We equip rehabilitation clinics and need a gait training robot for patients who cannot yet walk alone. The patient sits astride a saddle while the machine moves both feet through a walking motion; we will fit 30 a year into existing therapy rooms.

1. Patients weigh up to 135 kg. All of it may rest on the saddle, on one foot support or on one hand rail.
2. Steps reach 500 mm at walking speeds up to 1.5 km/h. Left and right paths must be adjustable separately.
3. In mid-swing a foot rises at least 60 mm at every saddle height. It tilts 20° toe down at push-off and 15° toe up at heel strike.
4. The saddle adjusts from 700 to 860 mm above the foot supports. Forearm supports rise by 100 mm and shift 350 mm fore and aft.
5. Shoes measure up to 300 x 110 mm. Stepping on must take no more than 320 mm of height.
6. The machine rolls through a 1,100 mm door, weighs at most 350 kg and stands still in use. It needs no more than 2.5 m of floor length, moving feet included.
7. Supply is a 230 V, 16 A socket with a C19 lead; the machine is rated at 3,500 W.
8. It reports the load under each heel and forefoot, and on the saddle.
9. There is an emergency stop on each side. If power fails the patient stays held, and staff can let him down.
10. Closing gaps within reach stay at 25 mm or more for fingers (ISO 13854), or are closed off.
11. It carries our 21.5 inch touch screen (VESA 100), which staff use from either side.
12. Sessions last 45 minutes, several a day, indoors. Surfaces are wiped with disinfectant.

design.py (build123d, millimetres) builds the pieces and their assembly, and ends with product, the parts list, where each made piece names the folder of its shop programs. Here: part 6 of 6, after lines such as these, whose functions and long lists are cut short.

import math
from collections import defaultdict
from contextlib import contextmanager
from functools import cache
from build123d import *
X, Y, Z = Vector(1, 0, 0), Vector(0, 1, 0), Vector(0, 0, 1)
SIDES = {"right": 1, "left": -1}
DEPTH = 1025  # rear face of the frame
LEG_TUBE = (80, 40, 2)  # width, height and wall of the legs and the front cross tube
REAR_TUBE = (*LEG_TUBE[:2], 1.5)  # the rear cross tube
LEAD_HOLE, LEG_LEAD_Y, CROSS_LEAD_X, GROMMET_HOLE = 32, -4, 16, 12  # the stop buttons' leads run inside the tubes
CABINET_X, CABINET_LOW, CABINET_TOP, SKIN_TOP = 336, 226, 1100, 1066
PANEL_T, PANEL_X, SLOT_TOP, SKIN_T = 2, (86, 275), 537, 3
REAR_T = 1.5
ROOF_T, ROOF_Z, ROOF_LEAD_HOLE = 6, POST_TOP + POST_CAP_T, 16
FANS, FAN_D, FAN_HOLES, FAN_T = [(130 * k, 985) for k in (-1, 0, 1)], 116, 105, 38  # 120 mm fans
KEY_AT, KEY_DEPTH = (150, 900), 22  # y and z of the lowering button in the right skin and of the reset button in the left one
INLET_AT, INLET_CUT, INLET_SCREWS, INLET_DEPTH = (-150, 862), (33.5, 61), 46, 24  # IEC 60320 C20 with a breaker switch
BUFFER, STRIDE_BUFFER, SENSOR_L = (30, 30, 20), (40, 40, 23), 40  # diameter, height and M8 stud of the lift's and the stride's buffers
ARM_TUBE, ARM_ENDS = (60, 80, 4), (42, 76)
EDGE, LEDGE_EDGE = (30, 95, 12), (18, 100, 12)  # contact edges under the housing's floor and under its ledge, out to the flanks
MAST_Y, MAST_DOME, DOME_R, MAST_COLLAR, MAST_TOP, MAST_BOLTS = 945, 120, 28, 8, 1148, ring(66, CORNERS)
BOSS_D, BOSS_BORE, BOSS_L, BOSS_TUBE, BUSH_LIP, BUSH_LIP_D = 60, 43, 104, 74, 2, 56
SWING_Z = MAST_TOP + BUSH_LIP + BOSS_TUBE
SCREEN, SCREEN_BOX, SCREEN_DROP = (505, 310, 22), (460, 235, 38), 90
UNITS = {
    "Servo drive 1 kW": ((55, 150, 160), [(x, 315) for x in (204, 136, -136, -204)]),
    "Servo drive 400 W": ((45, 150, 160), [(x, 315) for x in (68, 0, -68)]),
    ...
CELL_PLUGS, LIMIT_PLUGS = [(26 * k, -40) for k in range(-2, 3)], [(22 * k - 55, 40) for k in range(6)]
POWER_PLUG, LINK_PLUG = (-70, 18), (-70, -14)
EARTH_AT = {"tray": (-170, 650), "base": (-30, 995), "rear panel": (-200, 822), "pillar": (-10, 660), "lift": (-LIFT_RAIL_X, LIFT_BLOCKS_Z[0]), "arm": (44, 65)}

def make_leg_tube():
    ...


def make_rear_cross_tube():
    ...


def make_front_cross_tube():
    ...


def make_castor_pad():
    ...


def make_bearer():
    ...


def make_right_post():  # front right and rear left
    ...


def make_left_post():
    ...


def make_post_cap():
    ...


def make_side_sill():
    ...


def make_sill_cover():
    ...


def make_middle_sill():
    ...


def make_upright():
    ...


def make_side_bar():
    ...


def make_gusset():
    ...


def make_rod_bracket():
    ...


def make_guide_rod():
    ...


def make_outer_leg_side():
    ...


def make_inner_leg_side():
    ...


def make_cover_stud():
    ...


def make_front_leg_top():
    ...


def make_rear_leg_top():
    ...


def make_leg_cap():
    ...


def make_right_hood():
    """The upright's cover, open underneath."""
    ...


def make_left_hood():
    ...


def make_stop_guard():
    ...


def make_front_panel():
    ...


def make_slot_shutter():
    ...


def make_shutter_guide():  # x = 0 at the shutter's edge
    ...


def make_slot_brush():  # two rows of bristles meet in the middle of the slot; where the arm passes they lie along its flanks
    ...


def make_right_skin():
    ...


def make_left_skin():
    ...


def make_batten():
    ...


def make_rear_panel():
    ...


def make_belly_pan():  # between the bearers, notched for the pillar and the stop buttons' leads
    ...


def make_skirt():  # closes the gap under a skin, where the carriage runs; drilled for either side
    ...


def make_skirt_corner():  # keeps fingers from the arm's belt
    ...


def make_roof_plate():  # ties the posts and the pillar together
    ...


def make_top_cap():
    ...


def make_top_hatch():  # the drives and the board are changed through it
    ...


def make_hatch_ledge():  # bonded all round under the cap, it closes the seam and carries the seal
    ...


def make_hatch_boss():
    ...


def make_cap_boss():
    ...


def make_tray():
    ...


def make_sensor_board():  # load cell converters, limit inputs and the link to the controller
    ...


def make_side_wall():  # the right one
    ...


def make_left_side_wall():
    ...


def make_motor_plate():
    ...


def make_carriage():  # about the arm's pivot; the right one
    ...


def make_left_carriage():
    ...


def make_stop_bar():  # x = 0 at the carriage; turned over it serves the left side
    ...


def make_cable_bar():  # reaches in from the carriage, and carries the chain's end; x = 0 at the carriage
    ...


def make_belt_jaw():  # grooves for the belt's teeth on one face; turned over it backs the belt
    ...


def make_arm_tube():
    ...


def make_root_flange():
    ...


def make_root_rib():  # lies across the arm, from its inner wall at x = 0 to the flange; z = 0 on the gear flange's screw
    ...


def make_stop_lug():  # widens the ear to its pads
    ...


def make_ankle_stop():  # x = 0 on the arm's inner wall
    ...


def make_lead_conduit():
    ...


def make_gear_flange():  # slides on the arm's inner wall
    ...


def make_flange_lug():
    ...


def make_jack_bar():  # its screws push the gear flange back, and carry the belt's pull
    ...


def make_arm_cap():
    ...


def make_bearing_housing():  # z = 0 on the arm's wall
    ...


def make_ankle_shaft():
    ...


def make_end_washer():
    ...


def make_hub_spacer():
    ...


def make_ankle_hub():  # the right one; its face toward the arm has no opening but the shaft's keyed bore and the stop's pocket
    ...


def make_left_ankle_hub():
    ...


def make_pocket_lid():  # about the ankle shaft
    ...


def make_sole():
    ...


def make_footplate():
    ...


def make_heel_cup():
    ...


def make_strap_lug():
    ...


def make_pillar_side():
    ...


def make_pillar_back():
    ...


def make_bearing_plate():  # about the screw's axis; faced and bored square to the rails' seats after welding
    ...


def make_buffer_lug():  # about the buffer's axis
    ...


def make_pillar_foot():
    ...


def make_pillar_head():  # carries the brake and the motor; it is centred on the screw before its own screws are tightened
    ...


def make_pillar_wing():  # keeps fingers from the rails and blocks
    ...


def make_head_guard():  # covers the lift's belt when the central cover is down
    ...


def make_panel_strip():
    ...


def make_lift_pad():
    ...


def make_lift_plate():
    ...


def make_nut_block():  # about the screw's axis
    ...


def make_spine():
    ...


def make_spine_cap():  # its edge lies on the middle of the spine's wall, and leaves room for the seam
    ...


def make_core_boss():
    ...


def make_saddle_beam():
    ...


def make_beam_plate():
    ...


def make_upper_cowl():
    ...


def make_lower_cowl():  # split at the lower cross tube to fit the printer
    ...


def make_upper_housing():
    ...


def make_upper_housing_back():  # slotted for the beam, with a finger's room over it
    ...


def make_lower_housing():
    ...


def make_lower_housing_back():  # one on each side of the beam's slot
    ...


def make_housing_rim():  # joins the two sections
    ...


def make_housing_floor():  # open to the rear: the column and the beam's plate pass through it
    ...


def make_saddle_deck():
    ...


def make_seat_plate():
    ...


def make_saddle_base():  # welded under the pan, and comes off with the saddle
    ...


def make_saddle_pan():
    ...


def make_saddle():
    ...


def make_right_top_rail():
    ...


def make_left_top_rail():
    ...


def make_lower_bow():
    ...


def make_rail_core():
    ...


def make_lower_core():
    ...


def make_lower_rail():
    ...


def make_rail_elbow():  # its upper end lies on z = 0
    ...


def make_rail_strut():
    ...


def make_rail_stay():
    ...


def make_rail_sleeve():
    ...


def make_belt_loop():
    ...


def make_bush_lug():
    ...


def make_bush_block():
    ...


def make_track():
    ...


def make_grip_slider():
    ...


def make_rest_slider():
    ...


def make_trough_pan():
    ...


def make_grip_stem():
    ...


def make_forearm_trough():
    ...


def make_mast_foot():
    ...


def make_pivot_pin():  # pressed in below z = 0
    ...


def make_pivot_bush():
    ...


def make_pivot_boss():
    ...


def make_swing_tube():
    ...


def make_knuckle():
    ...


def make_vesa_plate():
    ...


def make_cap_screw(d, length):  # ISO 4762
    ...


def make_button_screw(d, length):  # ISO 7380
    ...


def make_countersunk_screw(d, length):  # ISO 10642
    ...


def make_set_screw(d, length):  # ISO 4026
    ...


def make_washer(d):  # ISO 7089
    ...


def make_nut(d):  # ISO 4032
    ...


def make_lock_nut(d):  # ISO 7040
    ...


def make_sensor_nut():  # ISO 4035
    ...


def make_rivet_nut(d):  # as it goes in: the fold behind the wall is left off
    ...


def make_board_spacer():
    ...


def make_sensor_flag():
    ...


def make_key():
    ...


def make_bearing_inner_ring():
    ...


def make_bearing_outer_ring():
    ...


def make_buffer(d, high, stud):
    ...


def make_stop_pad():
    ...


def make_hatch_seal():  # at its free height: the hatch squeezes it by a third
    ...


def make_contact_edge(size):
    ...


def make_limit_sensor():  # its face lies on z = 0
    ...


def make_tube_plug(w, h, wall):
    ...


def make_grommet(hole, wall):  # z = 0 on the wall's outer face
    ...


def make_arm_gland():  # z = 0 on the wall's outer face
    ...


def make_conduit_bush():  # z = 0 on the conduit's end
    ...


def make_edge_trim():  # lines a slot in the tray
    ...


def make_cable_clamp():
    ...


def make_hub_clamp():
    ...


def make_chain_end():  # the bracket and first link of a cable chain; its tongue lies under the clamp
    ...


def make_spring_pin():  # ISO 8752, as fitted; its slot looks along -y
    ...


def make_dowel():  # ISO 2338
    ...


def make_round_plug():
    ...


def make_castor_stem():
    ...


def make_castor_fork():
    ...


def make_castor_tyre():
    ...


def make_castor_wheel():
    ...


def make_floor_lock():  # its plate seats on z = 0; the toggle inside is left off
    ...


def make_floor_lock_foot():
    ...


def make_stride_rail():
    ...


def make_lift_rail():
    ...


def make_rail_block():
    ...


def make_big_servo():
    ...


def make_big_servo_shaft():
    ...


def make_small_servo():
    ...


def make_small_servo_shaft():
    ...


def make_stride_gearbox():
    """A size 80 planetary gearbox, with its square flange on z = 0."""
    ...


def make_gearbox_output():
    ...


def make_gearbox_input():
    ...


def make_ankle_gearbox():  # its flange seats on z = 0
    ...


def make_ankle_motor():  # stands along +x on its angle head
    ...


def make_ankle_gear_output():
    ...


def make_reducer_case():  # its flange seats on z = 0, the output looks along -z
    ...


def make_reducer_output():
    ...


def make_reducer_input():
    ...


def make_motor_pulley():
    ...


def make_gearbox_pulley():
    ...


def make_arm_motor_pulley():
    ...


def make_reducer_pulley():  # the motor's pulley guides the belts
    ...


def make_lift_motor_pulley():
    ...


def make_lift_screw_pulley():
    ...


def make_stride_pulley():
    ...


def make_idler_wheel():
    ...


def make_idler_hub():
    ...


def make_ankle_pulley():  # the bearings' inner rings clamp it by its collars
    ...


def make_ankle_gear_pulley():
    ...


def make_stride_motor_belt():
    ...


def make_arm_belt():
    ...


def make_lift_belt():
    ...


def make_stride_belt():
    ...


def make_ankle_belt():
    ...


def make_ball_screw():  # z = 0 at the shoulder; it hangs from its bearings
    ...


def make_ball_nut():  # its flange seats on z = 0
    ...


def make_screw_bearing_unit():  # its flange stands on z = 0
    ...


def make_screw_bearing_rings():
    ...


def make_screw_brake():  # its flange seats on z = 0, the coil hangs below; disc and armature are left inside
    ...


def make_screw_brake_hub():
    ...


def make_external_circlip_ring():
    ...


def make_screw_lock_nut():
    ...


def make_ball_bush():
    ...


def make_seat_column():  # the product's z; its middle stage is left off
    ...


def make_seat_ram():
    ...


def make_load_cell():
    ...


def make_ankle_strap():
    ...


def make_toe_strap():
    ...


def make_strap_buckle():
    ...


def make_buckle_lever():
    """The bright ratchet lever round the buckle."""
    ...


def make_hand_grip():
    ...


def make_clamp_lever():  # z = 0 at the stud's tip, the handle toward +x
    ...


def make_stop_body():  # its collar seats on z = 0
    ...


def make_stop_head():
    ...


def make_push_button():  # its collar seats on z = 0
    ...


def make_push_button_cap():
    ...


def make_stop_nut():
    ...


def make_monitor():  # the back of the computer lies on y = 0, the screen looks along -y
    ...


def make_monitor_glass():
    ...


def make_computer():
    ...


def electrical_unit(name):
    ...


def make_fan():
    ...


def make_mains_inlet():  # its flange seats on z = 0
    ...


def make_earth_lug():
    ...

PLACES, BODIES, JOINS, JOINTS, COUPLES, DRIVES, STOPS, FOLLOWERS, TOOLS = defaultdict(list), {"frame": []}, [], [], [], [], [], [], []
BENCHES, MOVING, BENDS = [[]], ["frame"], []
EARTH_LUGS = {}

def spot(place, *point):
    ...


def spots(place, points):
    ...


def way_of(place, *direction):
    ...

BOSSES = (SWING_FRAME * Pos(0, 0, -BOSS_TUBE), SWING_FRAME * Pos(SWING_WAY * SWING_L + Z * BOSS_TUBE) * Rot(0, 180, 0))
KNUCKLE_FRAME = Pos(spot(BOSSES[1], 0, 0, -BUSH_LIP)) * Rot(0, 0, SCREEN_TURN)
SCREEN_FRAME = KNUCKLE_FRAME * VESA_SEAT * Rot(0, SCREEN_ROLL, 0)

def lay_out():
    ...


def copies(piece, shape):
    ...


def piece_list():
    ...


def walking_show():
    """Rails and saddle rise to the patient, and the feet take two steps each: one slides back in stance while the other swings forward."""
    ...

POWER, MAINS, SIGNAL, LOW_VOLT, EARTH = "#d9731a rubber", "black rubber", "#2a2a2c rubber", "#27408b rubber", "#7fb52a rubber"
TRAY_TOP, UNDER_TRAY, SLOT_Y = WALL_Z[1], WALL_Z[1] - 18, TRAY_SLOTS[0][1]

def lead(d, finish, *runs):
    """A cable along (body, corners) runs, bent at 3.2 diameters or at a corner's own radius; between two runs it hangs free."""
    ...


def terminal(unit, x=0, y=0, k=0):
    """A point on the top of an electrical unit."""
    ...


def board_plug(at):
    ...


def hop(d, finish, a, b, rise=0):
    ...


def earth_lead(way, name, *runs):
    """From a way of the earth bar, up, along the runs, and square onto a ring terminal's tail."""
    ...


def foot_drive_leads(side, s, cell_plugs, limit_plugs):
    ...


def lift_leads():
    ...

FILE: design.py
def monitor_leads():
    port, head = terminal("Motion controller", 0, 40), spot(BOSSES[1], 0, 0, BOSS_TUBE)
    socket = spot(SCREEN_FRAME, 0, -SCREEN_BOX[2] / 2, SCREEN_BOX[1] / 2)
    up = way_of(SCREEN_FRAME, 0, 0, 26)
    yield lead(7, SIGNAL, ("frame", [port, port + Z * 200, (0, MAST_Y, ROOF_Z - 70), (0, MAST_Y, MAST_TOP - 40)]),
               ("monitor arm", [(0, MAST_Y, MAST_TOP + 40), (0, MAST_Y, SWING_Z), head, head + Z * 30]),
               ("monitor", [KNUCKLE_FRAME.position, (head.X, head.Y, (socket + up).Z), socket + up, socket]))
    under = -SCREEN_BOX[1] / 2
    yield lead(4, SIGNAL, ("monitor", spots(SCREEN_FRAME, [(60, -16, under), (60, -16, under - 18), (60, -SCREEN_BOX[2], under - 18)])))


def tray_leads():
    rear = DEPTH + SKIN_T + REAR_T - INLET_DEPTH
    lug = spot(EARTH_LUGS["tray"], 0, -12, 1)
    for d, finish, x, end in ((8, MAINS, 4, terminal("Circuit breaker", 0, 26)), (4, EARTH, -8, lug)):
        x += INLET_AT[0]
        yield lead(d, finish, ("frame", [(x, rear, INLET_AT[1]), (x, rear - 60, INLET_AT[1]), (end.X, end.Y, INLET_AT[1]), end]))
    yield hop(3.5, EARTH, terminal("Earth bar", 0, -24), lug + Y * -2.5)
    yield earth_lead(5, "base", ("frame", [(EARTH_AT["base"][0], EARTH_AT["base"][1] - 12, TRAY_TOP + 130)]))
    yield earth_lead(6, "rear panel", ("frame", [(EARTH_AT["rear panel"][0], DEPTH - 40, EARTH_AT["rear panel"][1] - 12)]))
    yield hop(8, MAINS, terminal("Circuit breaker", 8, -26), terminal("Mains filter", 12, 28), 20)
    yield hop(8, MAINS, terminal("Mains filter", 12, -28), terminal("Contactor", 0, -25))
    yield hop(8, MAINS, terminal("Contactor", 0, 25), terminal("Drive supply", -55, -70))
    yield hop(6, MAINS, terminal("Mains filter", -4, -28), terminal("Power supply", -30, 85), 100)
    row = sorted((x, unit, k) for unit in ("Servo drive 1 kW", "Servo drive 400 W") for k, (x, _) in enumerate(UNITS[unit][1]))
    drive = lambda n, x, y: terminal(row[n][1], x, y, row[n][2])
    lift, feet = 3, (0, 1, 2, 4, 5, 6)
    for d, finish, y, source, chain in ((7, MAINS, 22, terminal("Drive supply", -25, -70), range(7)), (5, SIGNAL, -22, terminal("Motion controller", -30, -45), range(7)),
                                        (5, LOW_VOLT, 0, terminal("Safety controller", -15, -42), feet)):
        yield hop(d, finish, source, drive(0, -9, y), 32 - y)
        for a, b in zip(chain, chain[1:]):
            yield hop(d, finish, drive(a, 9, y), drive(b, -9, y), 60 * (b - a - 1))
    yield hop(5, LOW_VOLT, terminal("Safety controller", 0, -42), drive(lift, -9, 0), 34)
    lowering = lambda x, y: terminal("Lowering module", x, y)
    yield hop(5, LOW_VOLT, terminal("Battery", 40, 20), lowering(-15, 20))
    for k, (n, y) in enumerate(((0, -11), (lift, 11), (6, -11))):  # to the brake outputs of the stride drives and of the lift's
        yield hop(4, LOW_VOLT, lowering(15 * k - 15, -28), drive(n, 11, y), 86 + 6 * k)
    for k, (d, end) in enumerate(((5, terminal("Column drive", -14, 10)), (4, terminal("Safety controller", -15, 32)))):
        yield hop(d, LOW_VOLT, lowering(-15, 12 * k - 14), end, 110 - 35 * k)
    for s, end in zip(SIDES.values(), (lowering(15, 20), terminal("Safety controller", -15, -10))):
        button = Vector(s * (CABINET_X - KEY_DEPTH), *KEY_AT)
        yield lead(4, SIGNAL, ("frame", [button, button - X * s * 25, (s * 275, end.Y, button.Z), (end.X, end.Y, button.Z), end]))
    yield hop(6, LOW_VOLT, terminal("Power supply", -36, -70), terminal("Fuse block", 22, -10))
    for k, load in enumerate([terminal("Safety controller", 0, 42), board_plug(POWER_PLUG), terminal("Motion controller", 30, 20), lowering(15, 0)]):
        yield hop(5, LOW_VOLT, terminal("Fuse block", 9 * k - 25, 10), load, 6 * k)
    yield hop(5, LOW_VOLT, terminal("Safety controller", 0, 32), terminal("Column drive", 0, 28))
    yield hop(4, SIGNAL, terminal("Motion controller", -30, 10), terminal("Safety controller", 0, 10), 10)
    for k, (x, z) in enumerate(FANS):
        fan, supply = Vector(x + 44, DEPTH + SKIN_T - FAN_T, z - 56), terminal("Fuse block", 11 + 7 * k, 10)
        for finish, aside in (("red rubber", X * 1.5), ("black rubber", X * -1.5)):
            yield lead(1.8, finish, ("frame", [p + aside for p in (supply, Vector(supply.X, supply.Y, fan.Z), fan - Y * 30, fan)]))
    yield hop(4, LOW_VOLT, terminal("Safety controller"), terminal("Contactor"))
    yield hop(4, SIGNAL, terminal("Motion controller", 0, -45), board_plug(LINK_PLUG), 20)
    yield hop(4, SIGNAL, terminal("Motion controller", -30, -20), terminal("Column drive", 10, 0))


def cable_list():
    sides = [*foot_drive_leads("right", 1, CELL_PLUGS[3:], LIMIT_PLUGS[4:]), *foot_drive_leads("left", -1, CELL_PLUGS[1:3], LIMIT_PLUGS[2:4])]
    return [*tray_leads(), *sides, *lift_leads(), *monitor_leads()]


if __name__ == "__main__":
    lay_out()
    assembly = Compound(children=[
        *copies("Front cross tube", make_front_cross_tube()),  # Front cross tube
        *copies("Leg tube", make_leg_tube()),  # Leg tube
        *copies("Rear cross tube", make_rear_cross_tube()),  # Rear cross tube
        *copies("Castor pad", make_castor_pad()),  # Castor pad
        *copies("Bearer", make_bearer()),  # Bearer
        *copies("Right post", make_right_post()),  # Right post
        *copies("Left post", make_left_post()),  # Left post
        *copies("Post cap", make_post_cap()),  # Post cap
        *copies("Side sill", make_side_sill()),  # Side sill
        *copies("Gusset", make_gusset()),  # Gusset
        *copies("Upright", make_upright()),  # Upright
        *copies("Side bar", make_side_bar()),  # Side bar
        *copies("Rod bracket", make_rod_bracket()),  # Rod bracket
        *copies("Outer leg side", make_outer_leg_side()),  # Outer leg side
        *copies("Front leg top", make_front_leg_top()),  # Front leg top
        *copies("Rear leg top", make_rear_leg_top()),  # Rear leg top
        *copies("Inner leg side", make_inner_leg_side()),  # Inner leg side
        *copies("Cover stud", make_cover_stud()),  # Cover stud
        *copies("Sill cover", make_sill_cover()),  # Sill cover
        *copies("Leg cap", make_leg_cap()),  # Leg cap
        *copies("Belly pan", make_belly_pan()),  # Belly pan
        *copies("Skirt", make_skirt()),  # Skirt
        *copies("Skirt corner", make_skirt_corner()),  # Skirt corner
        *copies("Batten", make_batten()),  # Batten
        *copies("Side wall", make_side_wall()),  # Side wall
        *copies("Left side wall", make_left_side_wall()),  # Left side wall
        *copies("Motor plate", make_motor_plate()),  # Motor plate
        *copies("Carriage", make_carriage()),  # Carriage
        *copies("Left carriage", make_left_carriage()),  # Left carriage
        *copies("Stop bar", make_stop_bar()),  # Stop bar
        *copies("Belt jaw", make_belt_jaw()),  # Belt jaw
        *copies("Cable bar", make_cable_bar()),  # Cable bar
        *copies("Arm tube", make_arm_tube()),  # Arm tube
        *copies("Root flange", make_root_flange()),  # Root flange
        *copies("Stop lug", make_stop_lug()),  # Stop lug
        *copies("Ankle stop", make_ankle_stop()),  # Ankle stop
        *copies("Pocket lid", make_pocket_lid()),  # Pocket lid
        *copies("Lead conduit", make_lead_conduit()),  # Lead conduit
        *copies("Conduit bush", make_conduit_bush()),  # Conduit bush
        *copies("Flange lug", make_flange_lug()),  # Flange lug
        *copies("Root rib", make_root_rib()),  # Root rib
        *copies("Jack bar", make_jack_bar()),  # Jack bar
        *copies("Ankle shaft", make_ankle_shaft()),  # Ankle shaft
        *copies("Bearing housing", make_bearing_housing()),  # Bearing housing
        *copies("Hub spacer", make_hub_spacer()),  # Hub spacer
        *copies("Ankle hub", make_ankle_hub()),  # Ankle hub
        *copies("Left ankle hub", make_left_ankle_hub()),  # Left ankle hub
        *copies("End washer", make_end_washer()),  # End washer
        *copies("Gear flange", make_gear_flange()),  # Gear flange
        *copies("Arm cap", make_arm_cap()),  # Arm cap
        *copies("Tray", make_tray()),  # Tray
        *copies("Sensor board", make_sensor_board()),  # Sensor board
        *copies("Pillar foot", make_pillar_foot()),  # Pillar foot
        *copies("Pillar back", make_pillar_back()),  # Pillar back
        *copies("Pillar side", make_pillar_side()),  # Pillar side
        *copies("Pillar head", make_pillar_head()),  # Pillar head
        *copies("Bearing plate", make_bearing_plate()),  # Bearing plate
        *copies("Buffer lug", make_buffer_lug()),  # Buffer lug
        *copies("Middle sill", make_middle_sill()),  # Middle sill
        *copies("Panel strip", make_panel_strip()),  # Panel strip
        *copies("Nut block", make_nut_block()),  # Nut block
        *copies("Sensor flag", make_sensor_flag()),  # Sensor flag
        *copies("Head guard", make_head_guard()),  # Head guard
        *copies("Right skin", make_right_skin()),  # Right skin
        *copies("Front panel", make_front_panel()),  # Front panel
        *copies("Slot shutter", make_slot_shutter()),  # Slot shutter
        *copies("Shutter guide", make_shutter_guide()),  # Shutter guide
        *copies("Slot brush", make_slot_brush()),  # Slot brush
        *copies("Left skin", make_left_skin()),  # Left skin
        *copies("Roof plate", make_roof_plate()),  # Roof plate
        *copies("Top cap", make_top_cap()),  # Top cap
        *copies("Cap boss", make_cap_boss()),  # Cap boss
        *copies("Top hatch", make_top_hatch()),  # Top hatch
        *copies("Hatch ledge", make_hatch_ledge()),  # Hatch ledge
        *copies("Hatch boss", make_hatch_boss()),  # Hatch boss
        *copies("Mast foot", make_mast_foot()),  # Mast foot
        *copies("Pivot pin", make_pivot_pin()),  # Pivot pin
        *copies("Rear panel", make_rear_panel()),  # Rear panel
        *copies("Lift pad", make_lift_pad()),  # Lift pad
        *copies("Spine", make_spine()),  # Spine
        *copies("Saddle beam", make_saddle_beam()),  # Saddle beam
        *copies("Lift plate", make_lift_plate()),  # Lift plate
        *copies("Beam plate", make_beam_plate()),  # Beam plate
        *copies("Lower bow", make_lower_bow()),  # Lower bow
        *copies("Spine cap", make_spine_cap()),  # Spine cap
        *copies("Core boss", make_core_boss()),  # Core boss
        *copies("Rail core", make_rail_core()),  # Rail core
        *copies("Lower core", make_lower_core()),  # Lower core
        *copies("Spring pin", make_spring_pin()),  # Spring pin
        *copies("Rail sleeve", make_rail_sleeve()),  # Rail sleeve
        *copies("Lower rail", make_lower_rail()),  # Lower rail
        *copies("Rail stay", make_rail_stay()),  # Rail stay
        *copies("Right top rail", make_right_top_rail()),  # Right top rail
        *copies("Rail strut", make_rail_strut()),  # Rail strut
        *copies("Rail elbow", make_rail_elbow()),  # Rail elbow
        *copies("Bush lug", make_bush_lug()),  # Bush lug
        *copies("Belt loop", make_belt_loop()),  # Belt loop
        *copies("Left top rail", make_left_top_rail()),  # Left top rail
        *copies("Pillar wing", make_pillar_wing()),  # Pillar wing
        *copies("Bush block", make_bush_block()),  # Bush block
        *copies("Guide rod", make_guide_rod()),  # Guide rod
        *copies("Lower cowl", make_lower_cowl()),  # Lower cowl
        *copies("Upper cowl", make_upper_cowl()),  # Upper cowl
        *copies("Lower housing", make_lower_housing()),  # Lower housing
        *copies("Lower housing back", make_lower_housing_back()),  # Lower housing back
        *copies("Housing floor", make_housing_floor()),  # Housing floor
        *copies("Upper housing", make_upper_housing()),  # Upper housing
        *copies("Upper housing back", make_upper_housing_back()),  # Upper housing back
        *copies("Housing rim", make_housing_rim()),  # Housing rim
        *copies("Saddle deck", make_saddle_deck()),  # Saddle deck
        *copies("Seat plate", make_seat_plate()),  # Seat plate
        *copies("Saddle base", make_saddle_base()),  # Saddle base
        *copies("Saddle pan", make_saddle_pan()),  # Saddle pan
        *copies("Saddle", make_saddle()),  # Saddle
        *copies("Sole", make_sole()),  # Sole
        *copies("Footplate", make_footplate()),  # Footplate
        *copies("Heel cup", make_heel_cup()),  # Heel cup
        *copies("Strap lug", make_strap_lug()),  # Strap lug
        *copies("Track", make_track()),  # Track
        *copies("Rest slider", make_rest_slider()),  # Rest slider
        *copies("Trough pan", make_trough_pan()),  # Trough pan
        *copies("Forearm trough", make_forearm_trough()),  # Forearm trough
        *copies("Grip slider", make_grip_slider()),  # Grip slider
        *copies("Grip stem", make_grip_stem()),  # Grip stem
        *copies("Right hood", make_right_hood()),  # Right hood
        *copies("Stop guard", make_stop_guard()),  # Stop guard
        *copies("Left hood", make_left_hood()),  # Left hood
        *copies("Swing tube", make_swing_tube()),  # Swing tube
        *copies("Pivot boss", make_pivot_boss()),  # Pivot boss
        *copies("Pivot bush", make_pivot_bush()),  # Pivot bush
        *copies("Knuckle", make_knuckle()),  # Knuckle
        *copies("Vesa plate", make_vesa_plate()),  # Vesa plate
        *copies("Rivet nut M8", make_rivet_nut(8)),  # Rivet nut M8
        *copies("Rivet nut M4", make_rivet_nut(4)),  # Rivet nut M4
        *copies("Rivet nut M6", make_rivet_nut(6)),  # Rivet nut M6
        *copies("Grommet", make_grommet(GROMMET_HOLE, LEG_TUBE[2])),  # Grommet
        *copies("Arm grommet", make_grommet(GROMMET_HOLE, ARM_TUBE[2])),  # Arm grommet
        *copies("Arm gland", make_arm_gland()),  # Arm gland
        *copies("Hub clamp", make_hub_clamp()),  # Hub clamp
        *copies("Roof grommet", make_grommet(ROOF_LEAD_HOLE, ROOF_T)),  # Roof grommet
        *copies("Castor stem", make_castor_stem()),  # Castor stem
        *copies("Castor fork", make_castor_fork()),  # Castor fork
        *copies("Castor wheel", make_castor_wheel()),  # Castor wheel
        *copies("Castor tyre", make_castor_tyre()),  # Castor tyre
        *copies("Floor lock", make_floor_lock()),  # Floor lock
        *copies("Floor lock foot", make_floor_lock_foot()),  # Floor lock foot
        *copies("Tube plug", make_tube_plug(*LEG_TUBE)),  # Tube plug
        *copies("Cross tube plug", make_tube_plug(*REAR_TUBE)),  # Cross tube plug
        *copies("Earth lug", make_earth_lug()),  # Earth lug
        *copies("Stride rail", make_stride_rail()),  # Stride rail
        *copies("Stride block", make_rail_block()),  # Stride block
        *copies("Limit sensor", make_limit_sensor()),  # Limit sensor
        *copies("Zone sensor", make_limit_sensor()),  # Zone sensor
        *copies("Sensor nut", make_sensor_nut()),  # Sensor nut
        *copies("Idler hub", make_idler_hub()),  # Idler hub
        *copies("Idler wheel", make_idler_wheel()),  # Idler wheel
        *copies("Washer M10", make_washer(10)),  # Washer M10
        *copies("Stride gearbox", make_stride_gearbox()),  # Stride gearbox
        *copies("Gearbox output", make_gearbox_output()),  # Gearbox output
        *copies("Gearbox input", make_gearbox_input()),  # Gearbox input
        *copies("Stride pulley", make_stride_pulley()),  # Stride pulley
        *copies("Stride belt", make_stride_belt()),  # Stride belt
        *copies("Big servo", make_big_servo()),  # Big servo
        *copies("Big servo shaft", make_big_servo_shaft()),  # Big servo shaft
        *copies("Lock nut M6", make_lock_nut(6)),  # Lock nut M6
        *copies("Motor pulley", make_motor_pulley()),  # Motor pulley
        *copies("Gearbox pulley", make_gearbox_pulley()),  # Gearbox pulley
        *copies("Stride motor belt", make_stride_motor_belt()),  # Stride motor belt
        *copies("Reducer case", make_reducer_case()),  # Reducer case
        *copies("Reducer output", make_reducer_output()),  # Reducer output
        *copies("Reducer input", make_reducer_input()),  # Reducer input
        *copies("Cable clamp", make_cable_clamp()),  # Cable clamp
        *copies("Chain end", make_chain_end()),  # Chain end
        *copies("Reducer pulley", make_reducer_pulley()),  # Reducer pulley
        *copies("Arm motor pulley", make_arm_motor_pulley()),  # Arm motor pulley
        *copies("Arm belt", make_arm_belt()),  # Arm belt
        *copies("Ankle pulley", make_ankle_pulley()),  # Ankle pulley
        *copies("Ankle gear pulley", make_ankle_gear_pulley()),  # Ankle gear pulley
        *copies("Key", make_key()),  # Key
        *copies("Bearing outer ring", make_bearing_outer_ring()),  # Bearing outer ring
        *copies("Bearing inner ring", make_bearing_inner_ring()),  # Bearing inner ring
        *copies("Ankle gearbox", make_ankle_gearbox()),  # Ankle gearbox
        *copies("Ankle motor", make_ankle_motor()),  # Ankle motor
        *copies("Ankle gear output", make_ankle_gear_output()),  # Ankle gear output
        *copies("Washer M8", make_washer(8)),  # Washer M8
        *copies("Washer M6", make_washer(6)),  # Washer M6
        *copies("Ankle belt", make_ankle_belt()),  # Ankle belt
        *copies("Buffer", make_buffer(*BUFFER)),  # Buffer
        *copies("Stride buffer", make_buffer(*STRIDE_BUFFER)),  # Stride buffer
        *copies("Stop pad", make_stop_pad()),  # Stop pad
        *copies("Hatch seal", make_hatch_seal()),  # Hatch seal
        *copies("Contact edge", make_contact_edge(EDGE)),  # Contact edge
        *copies("Ledge contact edge", make_contact_edge(LEDGE_EDGE)),  # Ledge contact edge
        *copies("Servo drive 1 kW", electrical_unit("Servo drive 1 kW")),  # Servo drive 1 kW
        *copies("Servo drive 400 W", electrical_unit("Servo drive 400 W")),  # Servo drive 400 W
        *copies("Power supply", electrical_unit("Power supply")),  # Power supply
        *copies("Motion controller", electrical_unit("Motion controller")),  # Motion controller
        *copies("Safety controller", electrical_unit("Safety controller")),  # Safety controller
        *copies("Battery", electrical_unit("Battery")),  # Battery
        *copies("Lowering module", electrical_unit("Lowering module")),  # Lowering module
        *copies("Contactor", electrical_unit("Contactor")),  # Contactor
        *copies("Mains filter", electrical_unit("Mains filter")),  # Mains filter
        *copies("Column drive", electrical_unit("Column drive")),  # Column drive
        *copies("Circuit breaker", electrical_unit("Circuit breaker")),  # Circuit breaker
        *copies("Fuse block", electrical_unit("Fuse block")),  # Fuse block
        *copies("Earth bar", electrical_unit("Earth bar")),  # Earth bar
        *copies("Drive supply", electrical_unit("Drive supply")),  # Drive supply
        *copies("Edge trim", make_edge_trim()),  # Edge trim
        *copies("Board spacer", make_board_spacer()),  # Board spacer
        *copies("Lift rail", make_lift_rail()),  # Lift rail
        *copies("Lift block", make_rail_block()),  # Lift block
        *copies("Ball screw", make_ball_screw()),  # Ball screw
        *copies("Ball nut", make_ball_nut()),  # Ball nut
        *copies("Screw bearing unit", make_screw_bearing_unit()),  # Screw bearing unit
        *copies("Screw bearing rings", make_screw_bearing_rings()),  # Screw bearing rings
        *copies("Screw lock nut", make_screw_lock_nut()),  # Screw lock nut
        *copies("Screw brake", make_screw_brake()),  # Screw brake
        *copies("Screw brake hub", make_screw_brake_hub()),  # Screw brake hub
        *copies("Circlip", make_external_circlip_ring()),  # Circlip
        *copies("Small servo", make_small_servo()),  # Small servo
        *copies("Small servo shaft", make_small_servo_shaft()),  # Small servo shaft
        *copies("Lock nut M5", make_lock_nut(5)),  # Lock nut M5
        *copies("Lift motor pulley", make_lift_motor_pulley()),  # Lift motor pulley
        *copies("Lift screw pulley", make_lift_screw_pulley()),  # Lift screw pulley
        *copies("Lift belt", make_lift_belt()),  # Lift belt
        *copies("Dowel", make_dowel()),  # Dowel
        *copies("Fan", make_fan()),  # Fan
        *copies("Mains inlet", make_mains_inlet()),  # Mains inlet
        *copies("Nut M3", make_nut(3)),  # Nut M3
        *copies("Nut M4", make_nut(4)),  # Nut M4
        *copies("Ball bush", make_ball_bush()),  # Ball bush
        *copies("Seat column", make_seat_column()),  # Seat column
        *copies("Seat ram", make_seat_ram()),  # Seat ram
        *copies("Seat load cell", make_load_cell()),  # Seat load cell
        *copies("Foot load cell", make_load_cell()),  # Foot load cell
        *copies("Ankle strap", make_ankle_strap()),  # Ankle strap
        *copies("Ankle buckle", make_strap_buckle()),  # Ankle buckle
        *copies("Ankle buckle lever", make_buckle_lever()),  # Ankle buckle lever
        *copies("Toe strap", make_toe_strap()),  # Toe strap
        *copies("Toe buckle", make_strap_buckle()),  # Toe buckle
        *copies("Toe buckle lever", make_buckle_lever()),  # Toe buckle lever
        *copies("Clamp lever", make_clamp_lever()),  # Clamp lever
        *copies("Hand grip", make_hand_grip()),  # Hand grip
        *copies("Stop body", make_stop_body()),  # Stop body
        *copies("Stop head", make_stop_head()),  # Stop head
        *copies("Stop nut", make_stop_nut()),  # Stop nut
        *copies("Push button", make_push_button()),  # Push button
        *copies("Push button cap", make_push_button_cap()),  # Push button cap
        *copies("Push button nut", make_stop_nut()),  # Push button nut
        *copies("Round plug", make_round_plug()),  # Round plug
        *copies("Computer", make_computer()),  # Computer
        *copies("Monitor", make_monitor()),  # Monitor

        *copies("Monitor glass", make_monitor_glass()),  # Monitor glass
        *copies("Black screw M4x8", make_button_screw(4, 8)),  # Black screw M4x8
        *copies("Black screw M4x10", make_button_screw(4, 10)),  # Black screw M4x10
        *copies("Black screw M4x16", make_button_screw(4, 16)),  # Black screw M4x16
        *copies("Button screw M3x6", make_button_screw(3, 6)),  # Button screw M3x6
        *copies("Button screw M3x8", make_button_screw(3, 8)),  # Button screw M3x8
        *copies("Button screw M4x6", make_button_screw(4, 6)),  # Button screw M4x6
        *copies("Button screw M4x8", make_button_screw(4, 8)),  # Button screw M4x8
        *copies("Button screw M4x12", make_button_screw(4, 12)),  # Button screw M4x12
        *copies("Button screw M4x14", make_button_screw(4, 14)),  # Button screw M4x14
        *copies("Button screw M4x16", make_button_screw(4, 16)),  # Button screw M4x16
        *copies("Button screw M4x20", make_button_screw(4, 20)),  # Button screw M4x20
        *copies("Button screw M5x12", make_button_screw(5, 12)),  # Button screw M5x12
        *copies("Button screw M5x20", make_button_screw(5, 20)),  # Button screw M5x20
        *copies("Button screw M5x30", make_button_screw(5, 30)),  # Button screw M5x30
        *copies("Button screw M6x16", make_button_screw(6, 16)),  # Button screw M6x16
        *copies("Button screw M6x25", make_button_screw(6, 25)),  # Button screw M6x25
        *copies("Button screw M6x30", make_button_screw(6, 30)),  # Button screw M6x30
        *copies("Cap screw M4x6", make_cap_screw(4, 6)),  # Cap screw M4x6
        *copies("Cap screw M4x40", make_cap_screw(4, 40)),  # Cap screw M4x40
        *copies("Cap screw M4x50", make_cap_screw(4, 50)),  # Cap screw M4x50
        *copies("Cap screw M5x12", make_cap_screw(5, 12)),  # Cap screw M5x12
        *copies("Cap screw M5x16", make_cap_screw(5, 16)),  # Cap screw M5x16
        *copies("Cap screw M5x20", make_cap_screw(5, 20)),  # Cap screw M5x20
        *copies("Cap screw M5x25", make_cap_screw(5, 25)),  # Cap screw M5x25
        *copies("Cap screw M6x16", make_cap_screw(6, 16)),  # Cap screw M6x16
        *copies("Cap screw M6x20", make_cap_screw(6, 20)),  # Cap screw M6x20
        *copies("Cap screw M6x25", make_cap_screw(6, 25)),  # Cap screw M6x25
        *copies("Cap screw M6x30", make_cap_screw(6, 30)),  # Cap screw M6x30
        *copies("Cap screw M6x45", make_cap_screw(6, 45)),  # Cap screw M6x45
        *copies("Cap screw M8x20", make_cap_screw(8, 20)),  # Cap screw M8x20
        *copies("Cap screw M8x25", make_cap_screw(8, 25)),  # Cap screw M8x25
        *copies("Cap screw M8x30", make_cap_screw(8, 30)),  # Cap screw M8x30
        *copies("Cap screw M10x30", make_cap_screw(10, 30)),  # Cap screw M10x30
        *copies("Cap screw M12x25", make_cap_screw(12, 25)),  # Cap screw M12x25
        *copies("Countersunk screw M4x10", make_countersunk_screw(4, 10)),  # Countersunk screw M4x10
        *copies("Countersunk screw M4x16", make_countersunk_screw(4, 16)),  # Countersunk screw M4x16
        *copies("Countersunk screw M4x30", make_countersunk_screw(4, 30)),  # Countersunk screw M4x30
        *copies("Countersunk screw M5x16", make_countersunk_screw(5, 16)),  # Countersunk screw M5x16
        *copies("Countersunk screw M6x25", make_countersunk_screw(6, 25)),  # Countersunk screw M6x25
        *copies("Countersunk screw M8x16", make_countersunk_screw(8, 16)),  # Countersunk screw M8x16
        *copies("Countersunk screw M8x20", make_countersunk_screw(8, 20)),  # Countersunk screw M8x20
        *copies("Countersunk screw M8x25", make_countersunk_screw(8, 25)),  # Countersunk screw M8x25
        *copies("Set screw M4x4", make_set_screw(4, 4)),  # Set screw M4x4
        *copies("Set screw M5x6", make_set_screw(5, 6)),  # Set screw M5x6
        *copies("Set screw M6x8", make_set_screw(6, 8)),  # Set screw M6x8
        *copies("Set screw M6x20", make_set_screw(6, 20)),  # Set screw M6x20
        *copies("Set screw M8x12", make_set_screw(8, 12)),  # Set screw M8x12
    ])
    product = {
        "name": "Saddle-supported gait rehabilitation training robot",
        "yearly": 30,
        "pieces": piece_list(),
        "bodies": BODIES,
        # Screws of the drives, rails and footplates, and all set screws, go in with thread locker; those of the reducers are of grade 12.9.
        "joins": JOINS,
        # The foot drives get torque only while the zone sensor sees the lift, from the drawn height up: there the saddle's housing is above the straps, and the lift sets rails and rests to the patient.
        # The controller reads the heights of lift and seat from their absolute sensors, and keeps each strap 25 mm under the housing. It lowers the lift further only with both plates parked in front.
        # It also holds each tread to 20 degrees toe up against the level, arm and ankle together; the heel's 25 mm to the cabinet are kept by the stride's rear stop.
        # Lift and seat move only while their key is held. A touched contact edge stops the feet and the way down; the way up stays free.
        "joints": JOINTS,
        "stops": STOPS,
        "couples": COUPLES,
        "drives": DRIVES,
        "tools": TOOLS,
        "followers": FOLLOWERS,
        "bends": BENDS,
        # 230 V, 16 A: inlet with two-pole switch > 16 A breaker > filter > contactor > drive supply; the filter also feeds the 24 V supply. Both supplies isolate from the mains.
        # 300 V DC, 10 A: drive supply > the links of the seven servo drives, in a chain, so that a braking axis feeds the others. Walking at full load takes 1.7 kW; the controller holds the peaks to 2.7 kW.
        # The supply takes nothing back: above 380 V the choppers of the four 1 kW drives put what is left over into their braking resistors.
        # Earth: inlet > lug on its own screw in the tray > earth bar > a lug each on base, pillar, lift frame, rear panel and both arms. The other metal covers are screwed to these on masked faces.
        # 24 V, 14 A: supply > fuse block > motion controller (and through it computer and monitor), sensor board, three fans, the battery's charger and the safety controller;
        # through that to the column drive and each drive's brake output; the lift's drive also feeds the brake on the ball screw.
        # Each servo: one hybrid lead (three phases, earth, brake, absolute encoder) from its own drive: 1 kW, 18 A peak for stride and arm; 400 W, 9 A peak for ankle and lift.
        # Seat column: 24 V, 5 A from the column drive, which also reads its position sensor. Load cells and the lift's limit sensors: leads to the sensor board, which reports to the controller by RS-485.
        # Stride sensors: straight to their drive's limit inputs, and on to the board.
        # Safety controller: stop buttons, zone sensor and contact edges each have an input of two channels; the reset button has its own. Each safe output has its own lead:
        #   contactor, the lift's torque and the column's supply: on unless a stop is latched;
        #   torque of the six foot drives, in a chain: on if no stop is latched, the zone sensor sees the lift and no edge is touched;
        #   the way down of lift and column, in the leads to their drives: free unless an edge is touched. A drive without torque lets its brake fall in.
        # Emergency lowering, 24 V, 6 A, with or without mains or a latched stop: battery > lowering module. While its button is held, it frees the stride brakes, so that the plates can be pushed forward,
        # runs the column down and lifts both brakes of the lift, which sinks at about 10 mm/s against its motor, shorted by the drive. A touched contact edge ends the descent.
        # Bus: controller > the seven drives, in a chain; controller > column drive; controller > computer, through the swing arm.
        # Between the clamps and grommets the leads are tied to frame and tray; the ties are not drawn
        "cables": cable_list(),
        "order": BENCHES[0],
        "show": walking_show(),
        "carries": [{"on": ["Saddle-1"], "newtons": 1350}, {"on": ["Footplate-1", "Footplate-2"], "newtons": 1350}, {"on": ["Track-1"], "newtons": 1350}],
        "spec": {"grams": 270000, "volts": 230, "watts": 3500},
    }
